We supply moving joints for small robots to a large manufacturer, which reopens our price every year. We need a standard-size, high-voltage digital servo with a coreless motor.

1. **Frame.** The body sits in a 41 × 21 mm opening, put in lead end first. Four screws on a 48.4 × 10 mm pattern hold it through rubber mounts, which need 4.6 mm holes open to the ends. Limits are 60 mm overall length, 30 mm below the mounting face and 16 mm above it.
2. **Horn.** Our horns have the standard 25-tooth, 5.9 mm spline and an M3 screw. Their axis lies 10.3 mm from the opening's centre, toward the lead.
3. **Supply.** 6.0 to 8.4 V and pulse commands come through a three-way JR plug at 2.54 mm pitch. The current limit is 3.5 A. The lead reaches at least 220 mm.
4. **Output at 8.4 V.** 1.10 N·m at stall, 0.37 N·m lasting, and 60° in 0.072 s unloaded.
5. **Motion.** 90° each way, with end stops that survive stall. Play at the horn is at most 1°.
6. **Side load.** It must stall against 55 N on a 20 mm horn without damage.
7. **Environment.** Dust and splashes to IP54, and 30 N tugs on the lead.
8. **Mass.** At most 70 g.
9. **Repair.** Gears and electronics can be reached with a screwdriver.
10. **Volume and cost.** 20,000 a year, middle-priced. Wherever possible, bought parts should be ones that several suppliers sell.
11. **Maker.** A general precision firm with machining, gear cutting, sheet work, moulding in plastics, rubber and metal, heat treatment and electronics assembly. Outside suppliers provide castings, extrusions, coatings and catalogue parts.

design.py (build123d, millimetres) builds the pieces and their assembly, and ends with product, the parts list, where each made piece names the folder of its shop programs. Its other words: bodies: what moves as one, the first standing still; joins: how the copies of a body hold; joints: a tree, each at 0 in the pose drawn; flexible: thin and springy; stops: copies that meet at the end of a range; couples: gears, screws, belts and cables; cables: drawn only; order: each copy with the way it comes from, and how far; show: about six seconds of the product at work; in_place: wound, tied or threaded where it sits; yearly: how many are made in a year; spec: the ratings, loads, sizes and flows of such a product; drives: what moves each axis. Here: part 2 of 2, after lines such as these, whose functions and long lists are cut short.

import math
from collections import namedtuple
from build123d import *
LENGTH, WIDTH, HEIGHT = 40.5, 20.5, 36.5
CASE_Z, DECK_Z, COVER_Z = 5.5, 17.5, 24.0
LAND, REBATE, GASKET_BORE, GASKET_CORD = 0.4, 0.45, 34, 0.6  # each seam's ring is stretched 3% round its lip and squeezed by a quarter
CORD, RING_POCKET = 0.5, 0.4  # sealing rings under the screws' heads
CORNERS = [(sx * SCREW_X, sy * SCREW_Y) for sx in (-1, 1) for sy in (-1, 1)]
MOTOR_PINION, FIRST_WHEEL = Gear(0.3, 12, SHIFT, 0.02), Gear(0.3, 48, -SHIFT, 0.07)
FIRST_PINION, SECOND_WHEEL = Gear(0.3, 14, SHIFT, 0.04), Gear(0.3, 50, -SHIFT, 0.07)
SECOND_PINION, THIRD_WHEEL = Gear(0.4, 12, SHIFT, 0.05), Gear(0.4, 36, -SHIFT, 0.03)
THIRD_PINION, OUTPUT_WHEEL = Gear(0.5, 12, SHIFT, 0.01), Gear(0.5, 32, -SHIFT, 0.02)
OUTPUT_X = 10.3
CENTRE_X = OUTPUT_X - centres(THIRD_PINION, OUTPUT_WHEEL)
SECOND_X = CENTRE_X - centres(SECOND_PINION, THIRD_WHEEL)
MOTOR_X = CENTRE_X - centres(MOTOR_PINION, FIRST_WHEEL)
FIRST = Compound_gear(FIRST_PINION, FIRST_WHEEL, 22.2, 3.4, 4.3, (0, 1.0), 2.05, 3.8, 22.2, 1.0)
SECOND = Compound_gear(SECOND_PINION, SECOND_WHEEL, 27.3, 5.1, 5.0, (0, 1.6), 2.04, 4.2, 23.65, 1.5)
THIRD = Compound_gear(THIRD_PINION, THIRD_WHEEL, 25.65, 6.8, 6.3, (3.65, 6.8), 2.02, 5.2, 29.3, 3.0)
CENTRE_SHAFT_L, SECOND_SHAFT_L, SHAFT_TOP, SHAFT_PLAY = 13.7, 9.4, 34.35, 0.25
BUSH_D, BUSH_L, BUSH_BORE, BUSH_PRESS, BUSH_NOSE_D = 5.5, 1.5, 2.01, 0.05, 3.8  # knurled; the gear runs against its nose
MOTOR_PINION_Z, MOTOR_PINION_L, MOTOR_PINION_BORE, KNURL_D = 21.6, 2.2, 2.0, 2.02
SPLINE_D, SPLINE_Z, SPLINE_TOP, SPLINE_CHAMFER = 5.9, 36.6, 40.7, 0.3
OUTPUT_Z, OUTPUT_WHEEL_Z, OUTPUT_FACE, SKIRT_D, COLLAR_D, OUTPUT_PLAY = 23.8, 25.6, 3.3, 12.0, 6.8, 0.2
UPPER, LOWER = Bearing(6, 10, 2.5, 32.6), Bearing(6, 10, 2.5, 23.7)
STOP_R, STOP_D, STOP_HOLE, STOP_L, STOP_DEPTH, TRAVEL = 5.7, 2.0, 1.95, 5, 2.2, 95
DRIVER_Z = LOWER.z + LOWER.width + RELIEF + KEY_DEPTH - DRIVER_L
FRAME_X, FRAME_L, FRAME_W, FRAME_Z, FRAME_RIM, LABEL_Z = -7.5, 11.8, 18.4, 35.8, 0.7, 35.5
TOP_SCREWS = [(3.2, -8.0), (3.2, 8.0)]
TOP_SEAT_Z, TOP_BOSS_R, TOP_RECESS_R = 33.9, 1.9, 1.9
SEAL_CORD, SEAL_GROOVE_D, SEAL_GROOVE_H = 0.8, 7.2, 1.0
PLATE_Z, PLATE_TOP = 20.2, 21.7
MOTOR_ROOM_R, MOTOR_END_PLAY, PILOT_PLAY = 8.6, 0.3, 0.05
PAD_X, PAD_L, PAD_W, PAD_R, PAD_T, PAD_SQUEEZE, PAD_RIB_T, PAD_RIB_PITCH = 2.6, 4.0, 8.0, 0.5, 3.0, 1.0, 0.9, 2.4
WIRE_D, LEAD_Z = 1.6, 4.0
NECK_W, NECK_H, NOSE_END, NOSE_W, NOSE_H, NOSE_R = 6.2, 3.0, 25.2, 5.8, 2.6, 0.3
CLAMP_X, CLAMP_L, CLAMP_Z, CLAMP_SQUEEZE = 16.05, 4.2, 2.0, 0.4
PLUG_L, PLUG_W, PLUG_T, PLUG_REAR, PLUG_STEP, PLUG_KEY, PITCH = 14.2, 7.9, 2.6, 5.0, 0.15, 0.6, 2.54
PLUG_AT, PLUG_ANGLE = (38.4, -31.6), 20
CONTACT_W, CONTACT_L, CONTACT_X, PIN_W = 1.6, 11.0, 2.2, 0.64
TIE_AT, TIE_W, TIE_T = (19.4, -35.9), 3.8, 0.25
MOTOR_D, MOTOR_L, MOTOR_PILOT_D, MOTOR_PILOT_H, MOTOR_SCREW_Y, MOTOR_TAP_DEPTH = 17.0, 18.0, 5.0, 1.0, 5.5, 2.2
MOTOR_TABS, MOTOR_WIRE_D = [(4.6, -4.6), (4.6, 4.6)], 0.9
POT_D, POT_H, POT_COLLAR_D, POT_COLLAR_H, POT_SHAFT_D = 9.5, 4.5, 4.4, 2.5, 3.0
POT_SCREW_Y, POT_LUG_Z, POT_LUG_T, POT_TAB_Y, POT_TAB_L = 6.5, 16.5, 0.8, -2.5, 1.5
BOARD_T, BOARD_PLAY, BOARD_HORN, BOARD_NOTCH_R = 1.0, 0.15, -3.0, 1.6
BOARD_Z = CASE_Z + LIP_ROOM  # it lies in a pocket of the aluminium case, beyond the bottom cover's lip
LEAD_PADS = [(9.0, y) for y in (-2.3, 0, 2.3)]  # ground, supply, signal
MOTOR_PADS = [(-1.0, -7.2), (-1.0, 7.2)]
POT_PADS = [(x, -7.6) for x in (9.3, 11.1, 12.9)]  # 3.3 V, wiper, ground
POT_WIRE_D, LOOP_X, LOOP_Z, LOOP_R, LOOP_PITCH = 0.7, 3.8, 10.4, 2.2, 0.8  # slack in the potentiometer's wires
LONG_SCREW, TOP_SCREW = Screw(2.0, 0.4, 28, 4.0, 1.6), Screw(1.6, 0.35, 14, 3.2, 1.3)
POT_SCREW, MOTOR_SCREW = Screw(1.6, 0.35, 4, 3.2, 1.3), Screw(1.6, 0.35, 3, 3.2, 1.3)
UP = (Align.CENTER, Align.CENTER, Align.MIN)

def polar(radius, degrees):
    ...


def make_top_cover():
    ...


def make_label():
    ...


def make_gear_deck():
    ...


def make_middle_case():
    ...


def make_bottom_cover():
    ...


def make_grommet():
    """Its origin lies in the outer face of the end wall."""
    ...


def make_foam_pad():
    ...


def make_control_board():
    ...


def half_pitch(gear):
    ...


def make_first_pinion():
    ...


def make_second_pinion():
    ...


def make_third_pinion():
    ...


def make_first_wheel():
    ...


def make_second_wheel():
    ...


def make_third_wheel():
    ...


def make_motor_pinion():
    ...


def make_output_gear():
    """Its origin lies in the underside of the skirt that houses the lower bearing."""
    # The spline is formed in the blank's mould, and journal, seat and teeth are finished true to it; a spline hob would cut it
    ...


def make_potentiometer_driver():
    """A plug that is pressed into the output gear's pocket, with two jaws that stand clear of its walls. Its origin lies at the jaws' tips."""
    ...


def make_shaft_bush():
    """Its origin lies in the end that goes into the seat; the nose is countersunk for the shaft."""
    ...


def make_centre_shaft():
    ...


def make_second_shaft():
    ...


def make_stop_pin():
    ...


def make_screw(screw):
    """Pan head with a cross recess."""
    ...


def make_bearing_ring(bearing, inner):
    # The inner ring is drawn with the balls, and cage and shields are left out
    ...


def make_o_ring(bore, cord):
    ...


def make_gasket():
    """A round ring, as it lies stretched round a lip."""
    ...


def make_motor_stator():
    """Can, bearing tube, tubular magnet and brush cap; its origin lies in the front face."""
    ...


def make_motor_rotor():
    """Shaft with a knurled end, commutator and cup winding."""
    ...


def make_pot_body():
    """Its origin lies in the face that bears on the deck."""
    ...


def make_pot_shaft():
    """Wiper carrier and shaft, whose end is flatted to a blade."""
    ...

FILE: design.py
def make_plug():
    """It stands on its edge; its origin lies under the end where the wires enter."""
    with BuildPart() as plug:
        with BuildSketch(Plane.YZ) as section:
            Rectangle(PLUG_T, PLUG_W, align=(Align.CENTER, Align.MIN))
            chamfer(section.vertices().group_by(Axis.X)[-1], PLUG_KEY)
        extrude(amount=PLUG_L)
        with Locations((PLUG_REAR / 2, 0, 0)):
            Box(PLUG_REAR, PLUG_T + 2 * PLUG_STEP, PLUG_W + PLUG_STEP, align=UP)
        # contact pockets, pin mouths and the latches' windows
        ways = [(0, PLUG_W / 2 + k * PITCH) for k in (-1, 0, 1)]
        for size, depth in ((CONTACT_W + 2 * PILOT_PLAY, CONTACT_X + CONTACT_L), (1.0, PLUG_L)):
            with BuildSketch(Plane.YZ):
                with Locations(*ways):
                    Rectangle(size, size)
            extrude(amount=depth, mode=Mode.SUBTRACT)
        with Locations(*[(CONTACT_X + CONTACT_L / 2 + 1, PLUG_T / 2, z) for _, z in ways]):
            Box(2.1, PLUG_T, 1.1, mode=Mode.SUBTRACT)
    return plug.part


def make_contact():
    """Crimp socket for a 0.64 square pin, with its lance."""
    with BuildPart() as contact:
        with BuildSketch(Plane.YZ):
            Rectangle(CONTACT_W, CONTACT_W)
        extrude(amount=CONTACT_L)
        with BuildSketch(Plane.YZ.offset(CONTACT_L)):
            Rectangle(PIN_W, PIN_W)
        extrude(amount=-CONTACT_L / 2, mode=Mode.SUBTRACT)
        with BuildSketch():
            Polygon((CONTACT_L / 2, CONTACT_W / 2), (CONTACT_L / 2 + 2, CONTACT_W / 2), (CONTACT_L / 2, CONTACT_W / 2 + 0.4), align=None)
        extrude(amount=0.5, both=True)
    return contact.part


def make_twist_tie():
    """A band round four strands of the lead, a twist, and two tails; its origin lies under the bundle."""
    wide, high = 4 * WIRE_D + 2 * TIE_T, 3 * WIRE_D + 2 * TIE_T
    front = -wide / 2
    with BuildPart() as tie:
        with BuildSketch(Plane.YZ):
            with Locations((0, high / 2)):
                RectangleRounded(wide, high, WIRE_D / 2 + TIE_T)
                RectangleRounded(wide - 2 * TIE_T, high - 2 * TIE_T, WIRE_D / 2, mode=Mode.SUBTRACT)
        extrude(amount=TIE_W / 2, both=True)
        with BuildSketch(Plane.XZ.offset(-front - TIE_T / 2)):
            with Locations((0, 1.6)):
                Ellipse(1.5, 0.9, rotation=60)
        with BuildSketch(Plane.XZ.offset(-front + 3.2)):
            with Locations((0.4, 1.2)):
                Ellipse(1.2, 0.8)
        loft()
        # each tail: x, y, z, width and lean of its sections
        for tail in ([(0.2, -2.2, 1.7, 1.6, 20), (-2.5, -3.6, 2.6, 2.6, 20), (-7.6, -6.2, 3.9, 2.4, 20)],
                     [(0.6, -2.6, 1.2, 1.0, 30), (2.6, -4.8, 1.2, 1.8, 40), (8.4, -5.8, 1.9, 2.6, 60)]):
            for x, y, z, width, lean in tail:
                with BuildSketch(Plane.YZ.offset(x)):
                    with Locations((front + y, z)):
                        Rectangle(width, TIE_T, rotation=lean)
            loft()
    return tie.part


# ---------------------------------------------------------------- wiring
def cable(d, colour, points, ways):
    """A cable on the case through these points, heading these ways."""
    return {"d": d, "finish": f"{colour} plastic", "through": [["case", [round(v, 2) for v in p], [round(v, 3) for v in w]] for p, w in zip(points, ways)]}


def headings(points):
    """At each point, midway between the legs that meet there."""
    legs = [(Vector(*after) - Vector(*before)).normalized() for before, after in zip(points, points[1:])]
    return [(before + after).normalized() for before, after in zip([legs[0], *legs], [*legs, legs[-1]])]


PLUG_PLACE = Location((*PLUG_AT, 0), (0, 0, PLUG_ANGLE))
STRAND_Z = TIE_T + 1.5 * WIRE_D
STRANDS = [TIE_AT[1] + (1.5 - k) * WIRE_D for k in range(4)]
# The flat lead's middle wire, folded and looped: x, y, z and the ribbon's roll (0 flat, 90 on edge).
LEAD_RUN = [(CLAMP_X - CLAMP_L / 2, 0, LEAD_Z, 0), (CLAMP_X, 0, LEAD_Z, 0), (LENGTH / 2, 0, LEAD_Z, 0), (NOSE_END, 0, LEAD_Z, 0), (28.0, -0.8, 2.3, 5), (33.8, -4.2, 2.0, 30), (39.4, -7.6, STRAND_Z, 75), (42.2, -14.4, STRAND_Z, 90),
            *[(x, y, STRAND_Z, 90) for x, y in [
                (41.4, -20.6), (38.0, -25.8), (33.0, -29.8), (26.0, -32.4), (TIE_AT[0], STRANDS[0]), (8.0, -33.0), (0.5, -33.4), (-3.6, -37.0), (-2.8, -42.6), (2.0, -46.1), (8.0, -46.0),
                (13.8, -42.2), (TIE_AT[0], STRANDS[3]), (33.0, -36.6), (45.0, -36.2), (52.0, -35.6), (53.9, -33.9), (52.0, -32.3), (46.0, -33.6), (33.0, -35.0), (TIE_AT[0], STRANDS[2]),
                (12.9, -40.8), (7.4, -44.4), (2.4, -44.5), (-1.3, -41.8), (-1.9, -37.6), (1.2, -35.0), (8.0, -34.6), (TIE_AT[0], STRANDS[1]), (28.0, -33.7)]]]


def lead_wire(place, colour):
    """One wire of the lead, from its pad to its contact: place 1 is brown, 0 red, -1 orange."""
    # Only its stripped core, 0.8 across, turns up into the pad
    pad = LEAD_PADS[1 - place]
    points = [(*pad, BOARD_Z)]
    for before, (x, y, z, roll), after in zip([LEAD_RUN[0], *LEAD_RUN], LEAD_RUN, [*LEAD_RUN[1:], LEAD_RUN[-1]]):
        right = Vector(after[1] - before[1], before[0] - after[0]).normalized()
        across, up = polar(place * WIRE_D, roll)
        points.append((x + across * right.X, y + across * right.Y, z + up))
    points += [tuple((PLUG_PLACE * Pos(x, 0, PLUG_W / 2 + place * PITCH)).position) for x in (0, CONTACT_X)]
    return cable(WIRE_D, colour, points, [(0, 0, -1), (1, 0, 0), *headings(points)[2:]])


def motor_wire(k, colour):
    (x, y), bend, low = MOTOR_TABS[k], 3 * MOTOR_WIRE_D, PLATE_Z - MOTOR_L - MOTOR_WIRE_D / 2 - PILOT_PLAY
    tab, pad = Vector(MOTOR_X + x + 0.8, y, low), Vector(*MOTOR_PADS[k], low)
    out, up = (pad - tab).normalized(), Vector(0, 0, 1)
    return cable(MOTOR_WIRE_D, colour, [tab, pad - bend * out, pad + bend * up, (*MOTOR_PADS[k], BOARD_Z)], [out, out, up, up])


def pot_wire(k, colour):
    """Its loop lets the board come out of the case to be soldered."""
    (pad_x, pad_y), tab_x, tab_z = POT_PADS[k], OUTPUT_X + (1 - k) * PITCH, PLATE_Z - POT_H - POT_TAB_L
    z, down, back, forth = LOOP_Z + k * LOOP_PITCH, (0, 0, -1), (-1, 0, 0), (1, 0, 0)
    run = [((tab_x, POT_TAB_Y, tab_z), down), ((tab_x - LOOP_R, POT_TAB_Y, z), back), ((LOOP_X, POT_TAB_Y, z), back), ((LOOP_X - LOOP_R, (POT_TAB_Y + pad_y) / 2, z), (0, -1, 0)),
           ((LOOP_X, pad_y, z), forth), ((pad_x - LOOP_R, pad_y, z), forth), ((pad_x, pad_y, z - LOOP_R), down), ((pad_x, pad_y, BOARD_Z + BOARD_T), down)]
    return cable(POT_WIRE_D, colour, *zip(*run))


if __name__ == "__main__":
    bush, gasket, contact = make_shaft_bush(), make_gasket(), make_contact()
    screw_ring, top_ring = make_o_ring(LONG_SCREW.d, CORD), make_o_ring(TOP_SCREW.d, CORD)
    long_screw, top_screw, pot_screw, motor_screw = (make_screw(s) for s in (LONG_SCREW, TOP_SCREW, POT_SCREW, MOTOR_SCREW))
    assembly = Compound(children=[
        Location() * make_gear_deck(),  # Gear deck-1
        Location() * make_top_cover(),  # Top cover-1
        Location() * make_middle_case(),  # Middle case-1
        Location() * make_bottom_cover(),  # Bottom cover-1
        Location((FRAME_X, 0, LABEL_Z)) * make_label(),  # Label-1
        Location((MOTOR_X, 0, PLATE_Z)) * make_motor_stator(),  # Motor stator-1
        Location((MOTOR_X, 0, PLATE_Z)) * make_motor_rotor(),  # Motor rotor-1
        Location((MOTOR_X, 0, MOTOR_PINION_Z)) * make_motor_pinion(),  # Motor pinion-1
        Location((CENTRE_X, 0, FIRST.wheel_z), (0, 0, half_pitch(FIRST_WHEEL))) * make_first_wheel(),  # First wheel-1
        Location((CENTRE_X, 0, FIRST.z)) * make_first_pinion(),  # First pinion-1
        Location((SECOND_X, 0, SECOND.wheel_z), (0, 0, half_pitch(SECOND_WHEEL))) * make_second_wheel(),  # Second wheel-1
        Location((SECOND_X, 0, SECOND.z)) * make_second_pinion(),  # Second pinion-1
        Location((CENTRE_X, 0, THIRD.wheel_z), (0, 0, half_pitch(THIRD_WHEEL))) * make_third_wheel(),  # Third wheel-1
        Location((CENTRE_X, 0, THIRD.z)) * make_third_pinion(),  # Third pinion-1
        Location((OUTPUT_X, 0, OUTPUT_Z), (0, 0, half_pitch(OUTPUT_WHEEL))) * make_output_gear(),  # Output gear-1
        Location((OUTPUT_X + STOP_R, 0, OUTPUT_WHEEL_Z + OUTPUT_FACE - STOP_DEPTH)) * make_stop_pin(),  # Stop pin-1
        Location((OUTPUT_X, 0, DRIVER_Z)) * make_potentiometer_driver(),  # Potentiometer driver-1
        Location((CENTRE_X, 0, SHAFT_TOP - CENTRE_SHAFT_L)) * make_centre_shaft(),  # Centre shaft-1
        Location((SECOND_X, 0, SHAFT_TOP - SECOND_SHAFT_L)) * make_second_shaft(),  # Second shaft-1
        Location((CENTRE_X, 0, SHAFT_TOP - CENTRE_SHAFT_L)) * bush,  # Shaft bush-1
        Location((CENTRE_X, 0, UPPER.z + BUSH_L), (180, 0, 0)) * bush,  # Shaft bush-2
        Location((SECOND_X, 0, UPPER.z + BUSH_L), (180, 0, 0)) * bush,  # Shaft bush-3
        Location((OUTPUT_X, 0, UPPER.z)) * make_bearing_ring(UPPER, False),  # Upper bearing outer ring-1
        Location((OUTPUT_X, 0, UPPER.z)) * make_bearing_ring(UPPER, True),  # Upper bearing inner ring-1
        Location((OUTPUT_X, 0, LOWER.z)) * make_bearing_ring(LOWER, False),  # Lower bearing outer ring-1
        Location((OUTPUT_X, 0, LOWER.z)) * make_bearing_ring(LOWER, True),  # Lower bearing inner ring-1
        Location((OUTPUT_X, 0, UPPER.z + UPPER.width + SEAL_GROOVE_H - SEAL_CORD / 2)) * make_o_ring(UPPER.bore, SEAL_CORD),  # Shaft O-ring-1
        Location((OUTPUT_X, 0, PLATE_Z)) * make_pot_body(),  # Potentiometer body-1
        Location((OUTPUT_X, 0, PLATE_Z)) * make_pot_shaft(),  # Potentiometer shaft-1
        Location((0, 0, BOARD_Z)) * make_control_board(),  # Control board-1
        Location((PAD_X, 0, BOARD_Z - PAD_T)) * make_foam_pad(),  # Foam pad-1
        Location((LENGTH / 2, 0, LEAD_Z)) * make_grommet(),  # Grommet-1
        *[Location((0, 0, z)) * gasket for z in (CASE_Z + REBATE / 2, DECK_Z - REBATE / 2, COVER_Z + REBATE / 2)],  # Gasket
        *[Location((x, y, LONG_SCREW.head_h + RING_POCKET / 2)) * screw_ring for x, y in CORNERS],  # Screw O-ring
        *[Location((x, y, TOP_SEAT_Z - RING_POCKET / 2)) * top_ring for x, y in TOP_SCREWS],  # Top screw O-ring
        *[Location((x, y, LONG_SCREW.head_h), (180, 0, 0)) * long_screw for x, y in CORNERS],  # Long screw
        *[Location((x, y, TOP_SEAT_Z), (0, 0, 30)) * top_screw for x, y in TOP_SCREWS],  # Top screw
        *[Location((OUTPUT_X, side * POT_SCREW_Y, POT_LUG_Z), (180, 0, 0)) * pot_screw for side in (-1, 1)],  # Potentiometer screw
        *[Location((MOTOR_X, side * MOTOR_SCREW_Y, PLATE_TOP)) * motor_screw for side in (-1, 1)],  # Motor screw
        PLUG_PLACE * make_plug(),  # Plug-1
        *[PLUG_PLACE * Location((CONTACT_X, 0, PLUG_W / 2 + k * PITCH)) * contact for k in (-1, 0, 1)],  # Plug contact
        Location((*TIE_AT, 0)) * make_twist_tie(),  # Twist tie-1
    ])


def copies(name, count):
    return [f"{name}-{k + 1}" for k in range(count)]


def hinge(name, x, **more):
    return {"name": name, "type": "hinge", "on": "case", "moves": name, "at": [x, 0, COVER_Z], "axis": [0, 0, 1], **more}


def forming_screw(screw, threaded):
    return {"bought": f"thread-forming pan head screw M{screw.d:g} x {screw.length}, cross recess", "material": "steel", "finish": "blackened steel",
            "threads": [{"male": True, "d": screw.d, "pitch": -screw.pitch, "from": [0, 0, threaded - screw.length], "to": [0, 0, -screw.length]}]}


def step(names, way, travel):
    return {"put": names if isinstance(names, list) else [names], "from": way, "travel": travel}


ABOVE, BELOW = [0, 0, 1], [0, 0, -1]
NYLON = {"material": "PA6-GF30", "finish": "#35353b plastic"}
WHEEL = {"material": "aluminium 7075-T6", "finish": "#6f706c anodised aluminium"}
PINION = {"material": "aluminium 7075-T6", "finish": "#4a4b48 anodised aluminium"}
MOTOR = {"bought": "coreless DC motor 1718, 8.4 V, 1.42 ohm, 21500 rpm, 21.5 mNm stall, knurled shaft", "material": "steel"}
POT = {"bought": "servo potentiometer 5 kohm, 220 degrees"}
MR106 = {"bought": "ball bearing MR106 6 x 10 x 2.5", "material": "bearing steel 100Cr6", "finish": "steel"}
NBR = {"material": "rubber NBR", "finish": "black rubber"}

product = {
    "name": "Standard-size high-voltage coreless digital servo",
    "yearly": 20000,
    "pieces": {
        "Top cover": {"folder": "top_cover", **NYLON},
        "Gear deck": {"folder": "gear_deck", **NYLON},
        "Bottom cover": {"folder": "bottom_cover", **NYLON},
        "Middle case": {"folder": "middle_case", "material": "aluminium 6063-T6", "finish": "#c8242b anodised aluminium"},
        "Label": {"folder": "label", "material": "PET", "finish": "#d8484c plastic"},
        "Motor pinion": {"folder": "motor_pinion", "material": "brass C360", "finish": "brass"},
        "First wheel": {"folder": "first_wheel", **WHEEL},
        "Second wheel": {"folder": "second_wheel", **WHEEL},
        "Third wheel": {"folder": "third_wheel", **WHEEL},
        "First pinion": {"folder": "first_pinion", **PINION},
        "Second pinion": {"folder": "second_pinion", **PINION},
        "Third pinion": {"folder": "third_pinion", "material": "case-hardening steel 16MnCr5", "finish": "blackened steel"},
        "Output gear": {"folder": "output_gear", "material": "case-hardening steel 16MnCr5", "finish": "nickel"},
        "Potentiometer driver": {"folder": "potentiometer_driver", "material": "acetal (POM)", "finish": "white plastic"},
        "Shaft bush": {"folder": "shaft_bush", "material": "brass C360", "finish": "brass"},
        "Control board": {"folder": "control_board", "material": "FR4", "finish": "red plastic"},
        "Foam pad": {"folder": "foam_pad", "material": "foam", "finish": "black foam"},
        "Grommet": {"folder": "grommet", "material": "silicone", "finish": "#35353b rubber"},
        "Motor stator": {**MOTOR, "finish": "zinc steel", "grams": 17.5,
                         "threads": [{"male": False, "d": MOTOR_SCREW.d, "pitch": MOTOR_SCREW.pitch, "from": [0, side * MOTOR_SCREW_Y, 0], "to": [0, side * MOTOR_SCREW_Y, -MOTOR_TAP_DEPTH]} for side in (-1, 1)]},
        "Motor rotor": {**MOTOR, "finish": "copper", "grams": 3},
        "Potentiometer body": {**POT, "material": "PBT-GF30", "finish": "black plastic", "grams": 0.7},
        "Potentiometer shaft": {**POT, "material": "brass", "finish": "brass", "grams": 0.7},
        "Upper bearing outer ring": {**MR106, "grams": 0.3},
        "Upper bearing inner ring": {**MR106, "grams": 0.25},
        "Lower bearing outer ring": {**MR106, "grams": 0.3},
        "Lower bearing inner ring": {**MR106, "grams": 0.25},
        "Centre shaft": {"folder": "centre_shaft", "material": "bearing steel 100Cr6", "finish": "steel"},
        "Second shaft": {"folder": "second_shaft", "material": "bearing steel 100Cr6", "finish": "steel"},
        "Stop pin": {"bought": f"knurled pin {STOP_D:g} x {STOP_L}, hardened 55 HRC", "material": "steel", "finish": "steel"},
        "Shaft O-ring": {"bought": f"ORING {UPPER.bore}x{SEAL_CORD}", **NBR},
        "Screw O-ring": {"bought": f"ORING {LONG_SCREW.d:g}x{CORD}", **NBR},
        "Top screw O-ring": {"bought": f"ORING {TOP_SCREW.d}x{CORD}", **NBR},
        "Gasket": {"bought": f"O-ring, {GASKET_BORE} bore, {GASKET_CORD} cord", **NBR},
        "Long screw": forming_screw(LONG_SCREW, 8),
        "Top screw": forming_screw(TOP_SCREW, 6),
        "Potentiometer screw": forming_screw(POT_SCREW, POT_SCREW.length),
        "Motor screw": {"bought": f"ISO7045 M{MOTOR_SCREW.d}x{MOTOR_SCREW.length}"},  # set with thread lock
        "Plug": {"bought": "JR servo plug housing, 3 ways, 2.54 pitch", "material": "PA6", "finish": "#35353b plastic", "grams": 0.3},
        "Plug contact": {"bought": "crimp socket contact, 2.54 pitch, 22 AWG, at least 4 A", "material": "phosphor bronze", "finish": "gold", "grams": 0.07},
        "Twist tie": {"bought": "gold foil twist tie, 4 wide", "material": "PET", "finish": "gold", "grams": 0.1, "flexible": True},  # foil on a soft steel wire
    },
    "bodies": {
        "case": ["Gear deck-1"],
        "output": ["Output gear-1", "Stop pin-1", "Upper bearing inner ring-1", "Lower bearing outer ring-1", "Potentiometer driver-1", "Potentiometer shaft-1"],
        "third gear": ["Third wheel-1", "Third pinion-1"],
        "second gear": ["Second wheel-1", "Second pinion-1"],
        "first gear": ["First wheel-1", "First pinion-1"],
        "rotor": ["Motor rotor-1", "Motor pinion-1"],
    },
    "joins": [
        ["Motor pinion-1", "Motor rotor-1", "press"],
        *[[f"{n} pinion-1", f"{n} wheel-1", "press"] for n in ("First", "Second", "Third")],
        ["Stop pin-1", "Output gear-1", "press"],
        ["Potentiometer driver-1", "Output gear-1", "press"],  # its jaws hold the potentiometer's blade by their own spring
        ["Lower bearing inner ring-1", "Gear deck-1", "press"],
        ["Upper bearing outer ring-1", "Top cover-1", "press"],  # also shut in between the cover's shoulder and the output gear's collar
        ["Shaft bush-1", "Gear deck-1", "press"],
        ["Shaft bush-2", "Top cover-1", "press"],
        ["Shaft bush-3", "Top cover-1", "press"],
        ["Label-1", "Top cover-1", "glue"],
        ["Foam pad-1", "Bottom cover-1", "glue"],  # self-adhesive, like the label
        *[[contact, "Plug-1", "snap"] for contact in copies("Plug contact", 3)],
    ],
    "joints": [hinge("output", OUTPUT_X, range=[-TRAVEL, TRAVEL]), hinge("third gear", CENTRE_X), hinge("second gear", SECOND_X), hinge("first gear", CENTRE_X), hinge("rotor", MOTOR_X)],
    "stops": [{"joint": "output", "at": side * TRAVEL, "between": ["Stop pin-1", "Top cover-1"]} for side in (-1, 1)],
    "couples": [
        {"follows": "third gear", "drive": "output", "ratio": -OUTPUT_WHEEL.teeth / THIRD_PINION.teeth, "between": ["Third pinion-1", "Output gear-1"]},
        {"follows": "second gear", "drive": "third gear", "ratio": -THIRD_WHEEL.teeth / SECOND_PINION.teeth, "between": ["Second pinion-1", "Third wheel-1"]},
        {"follows": "first gear", "drive": "second gear", "ratio": -SECOND_WHEEL.teeth / FIRST_PINION.teeth, "between": ["First pinion-1", "Second wheel-1"]},
        {"follows": "rotor", "drive": "first gear", "ratio": -FIRST_WHEEL.teeth / MOTOR_PINION.teeth, "between": ["Motor pinion-1", "First wheel-1"]},
    ],
    "drives": [{"joint": "output", "by": ["Motor stator-1", "Motor rotor-1"], "rated": 0.37, "peak": 1.1, "speed": 1129, "brake": False}],
    # Rail VIN: 6.0 to 8.4 V from the receiver, 3.1 A stalled and 3.4 A at most, by the red and brown wires (22 AWG) to J1. Capacitors C1 to C4 smooth it.
    # Rail +3V3: regulator U2 on the board, 10 mA, for the controller U1 and the potentiometer.
    # Motor: MOSFET H-bridge Q1 to Q4 with gate drivers U3 and U4, by two wires from pads M1. U1 reads its current at the shunt R3, chops the bridge to hold the motor to 4.0 A and the supply to 3.4 A, and cuts a stall back to 1.35 A after 2 s.
    # Potentiometer: U1's analogue input, by three wires from pads RV1.
    # Command: the orange wire, pulses of 3 to 5 V, to U1's timer input. There is no brake, fan or stop button.
    "cables": [
        lead_wire(1, "#5a3a3e"), lead_wire(0, "#d0343a"), lead_wire(-1, "#e08a35"),
        motor_wire(0, "black"), motor_wire(1, "red"),
        pot_wire(0, "red"), pot_wire(1, "white"), pot_wire(2, "black"),
    ],
    "order": [
        {"group": "motor", "steps": [{"put": ["Motor stator-1", "Motor rotor-1"]}, step("Motor pinion-1", ABOVE, 5)]},
        {"group": "first gear", "steps": [{"put": ["First wheel-1"]}, step("First pinion-1", ABOVE, 5)]},
        {"group": "second gear", "steps": [{"put": ["Second wheel-1"]}, step("Second pinion-1", ABOVE, 5)]},
        {"group": "third gear", "steps": [{"put": ["Third wheel-1"]}, step("Third pinion-1", BELOW, 5)]},
        {"group": "output gear", "steps": [{"put": ["Output gear-1"]}, step("Stop pin-1", ABOVE, 16), step("Potentiometer driver-1", BELOW, 10)]},
        {"group": "top cover", "steps": [{"put": ["Top cover-1"]}, step(["Shaft bush-2", "Shaft bush-3"], BELOW, 12), step("Shaft O-ring-1", BELOW, 14),
                                         step(["Upper bearing outer ring-1", "Upper bearing inner ring-1"], BELOW, 14)]},
        # The lead is threaded through the grommet, soldered with a length pulled in, and drawn back as the cover closes
        {"group": "bottom cover", "steps": [{"put": ["Bottom cover-1"]}, step("Foam pad-1", ABOVE, 8), step("Grommet-1", ABOVE, 8), step("Gasket-1", ABOVE, 8),
                                            step(copies("Screw O-ring", 4), BELOW, 4)]},
        {"group": "plug", "steps": [{"put": ["Plug-1"]}, step(copies("Plug contact", 3), [*polar(-1, PLUG_ANGLE), 0], 15)]},
        {"put": ["Gear deck-1"]},
        step(["Shaft bush-1", "Second shaft-1"], ABOVE, 10),
        step("@motor", BELOW, 10),
        step(copies("Motor screw", 2), ABOVE, 10),
        step(["Potentiometer body-1", "Potentiometer shaft-1"], BELOW, 30),
        step(copies("Potentiometer screw", 2), BELOW, 20),
        step("Centre shaft-1", ABOVE, 16),
        step("@first gear", ABOVE, 15),
        step(["Lower bearing outer ring-1", "Lower bearing inner ring-1"], ABOVE, 10),
        step("@second gear", ABOVE, 15),
        step("@output gear", ABOVE, 15),  # the potentiometer is at neutral; the driver's funnel turns its blade the last few degrees
        step("@third gear", ABOVE, 18),  # teeth, bores, spline and journal take 0.3 g of lithium grease with PTFE, NLGI 2
        step("Gasket-3", ABOVE, 20),
        step("@top cover", ABOVE, 20),
        step(copies("Top screw O-ring", 2), ABOVE, 8),
        step(copies("Top screw", 2), ABOVE, 22),
        step("Gasket-2", BELOW, 18),
        step("Middle case-1", BELOW, 18),
        step("Control board-1", BELOW, 8),
        step("@bottom cover", BELOW, 8),
        step(copies("Long screw", 4), BELOW, 32),
        step("Label-1", ABOVE, 8),
        step("@plug", ABOVE, 10),
        {"put": ["Twist tie-1"], "in_place": "tied"},
    ],
    "show": [{"move": {"output": 90}, "seconds": 1.2}, {"move": {"output": -90}, "seconds": 2}, {"move": {"output": 45}, "seconds": 1.2},
             {"move": {"output": -20}, "seconds": 0.8}, {"move": {"output": 0}, "seconds": 0.8}],
    "spec": {"grams": 59.3, "volts": 8.4, "watts": 29, "ip": 54, "mates": [["Output gear-1", "M3"]],
             "loads": [{"joint": "output", "newton_metres": 1.1}, {"on": "Output gear-1", "newtons": 55, "way": [0, 1, 0], "at": [OUTPUT_X, 0, SPLINE_TOP - 2]}]},  # stalled on a 20 mm horn
}
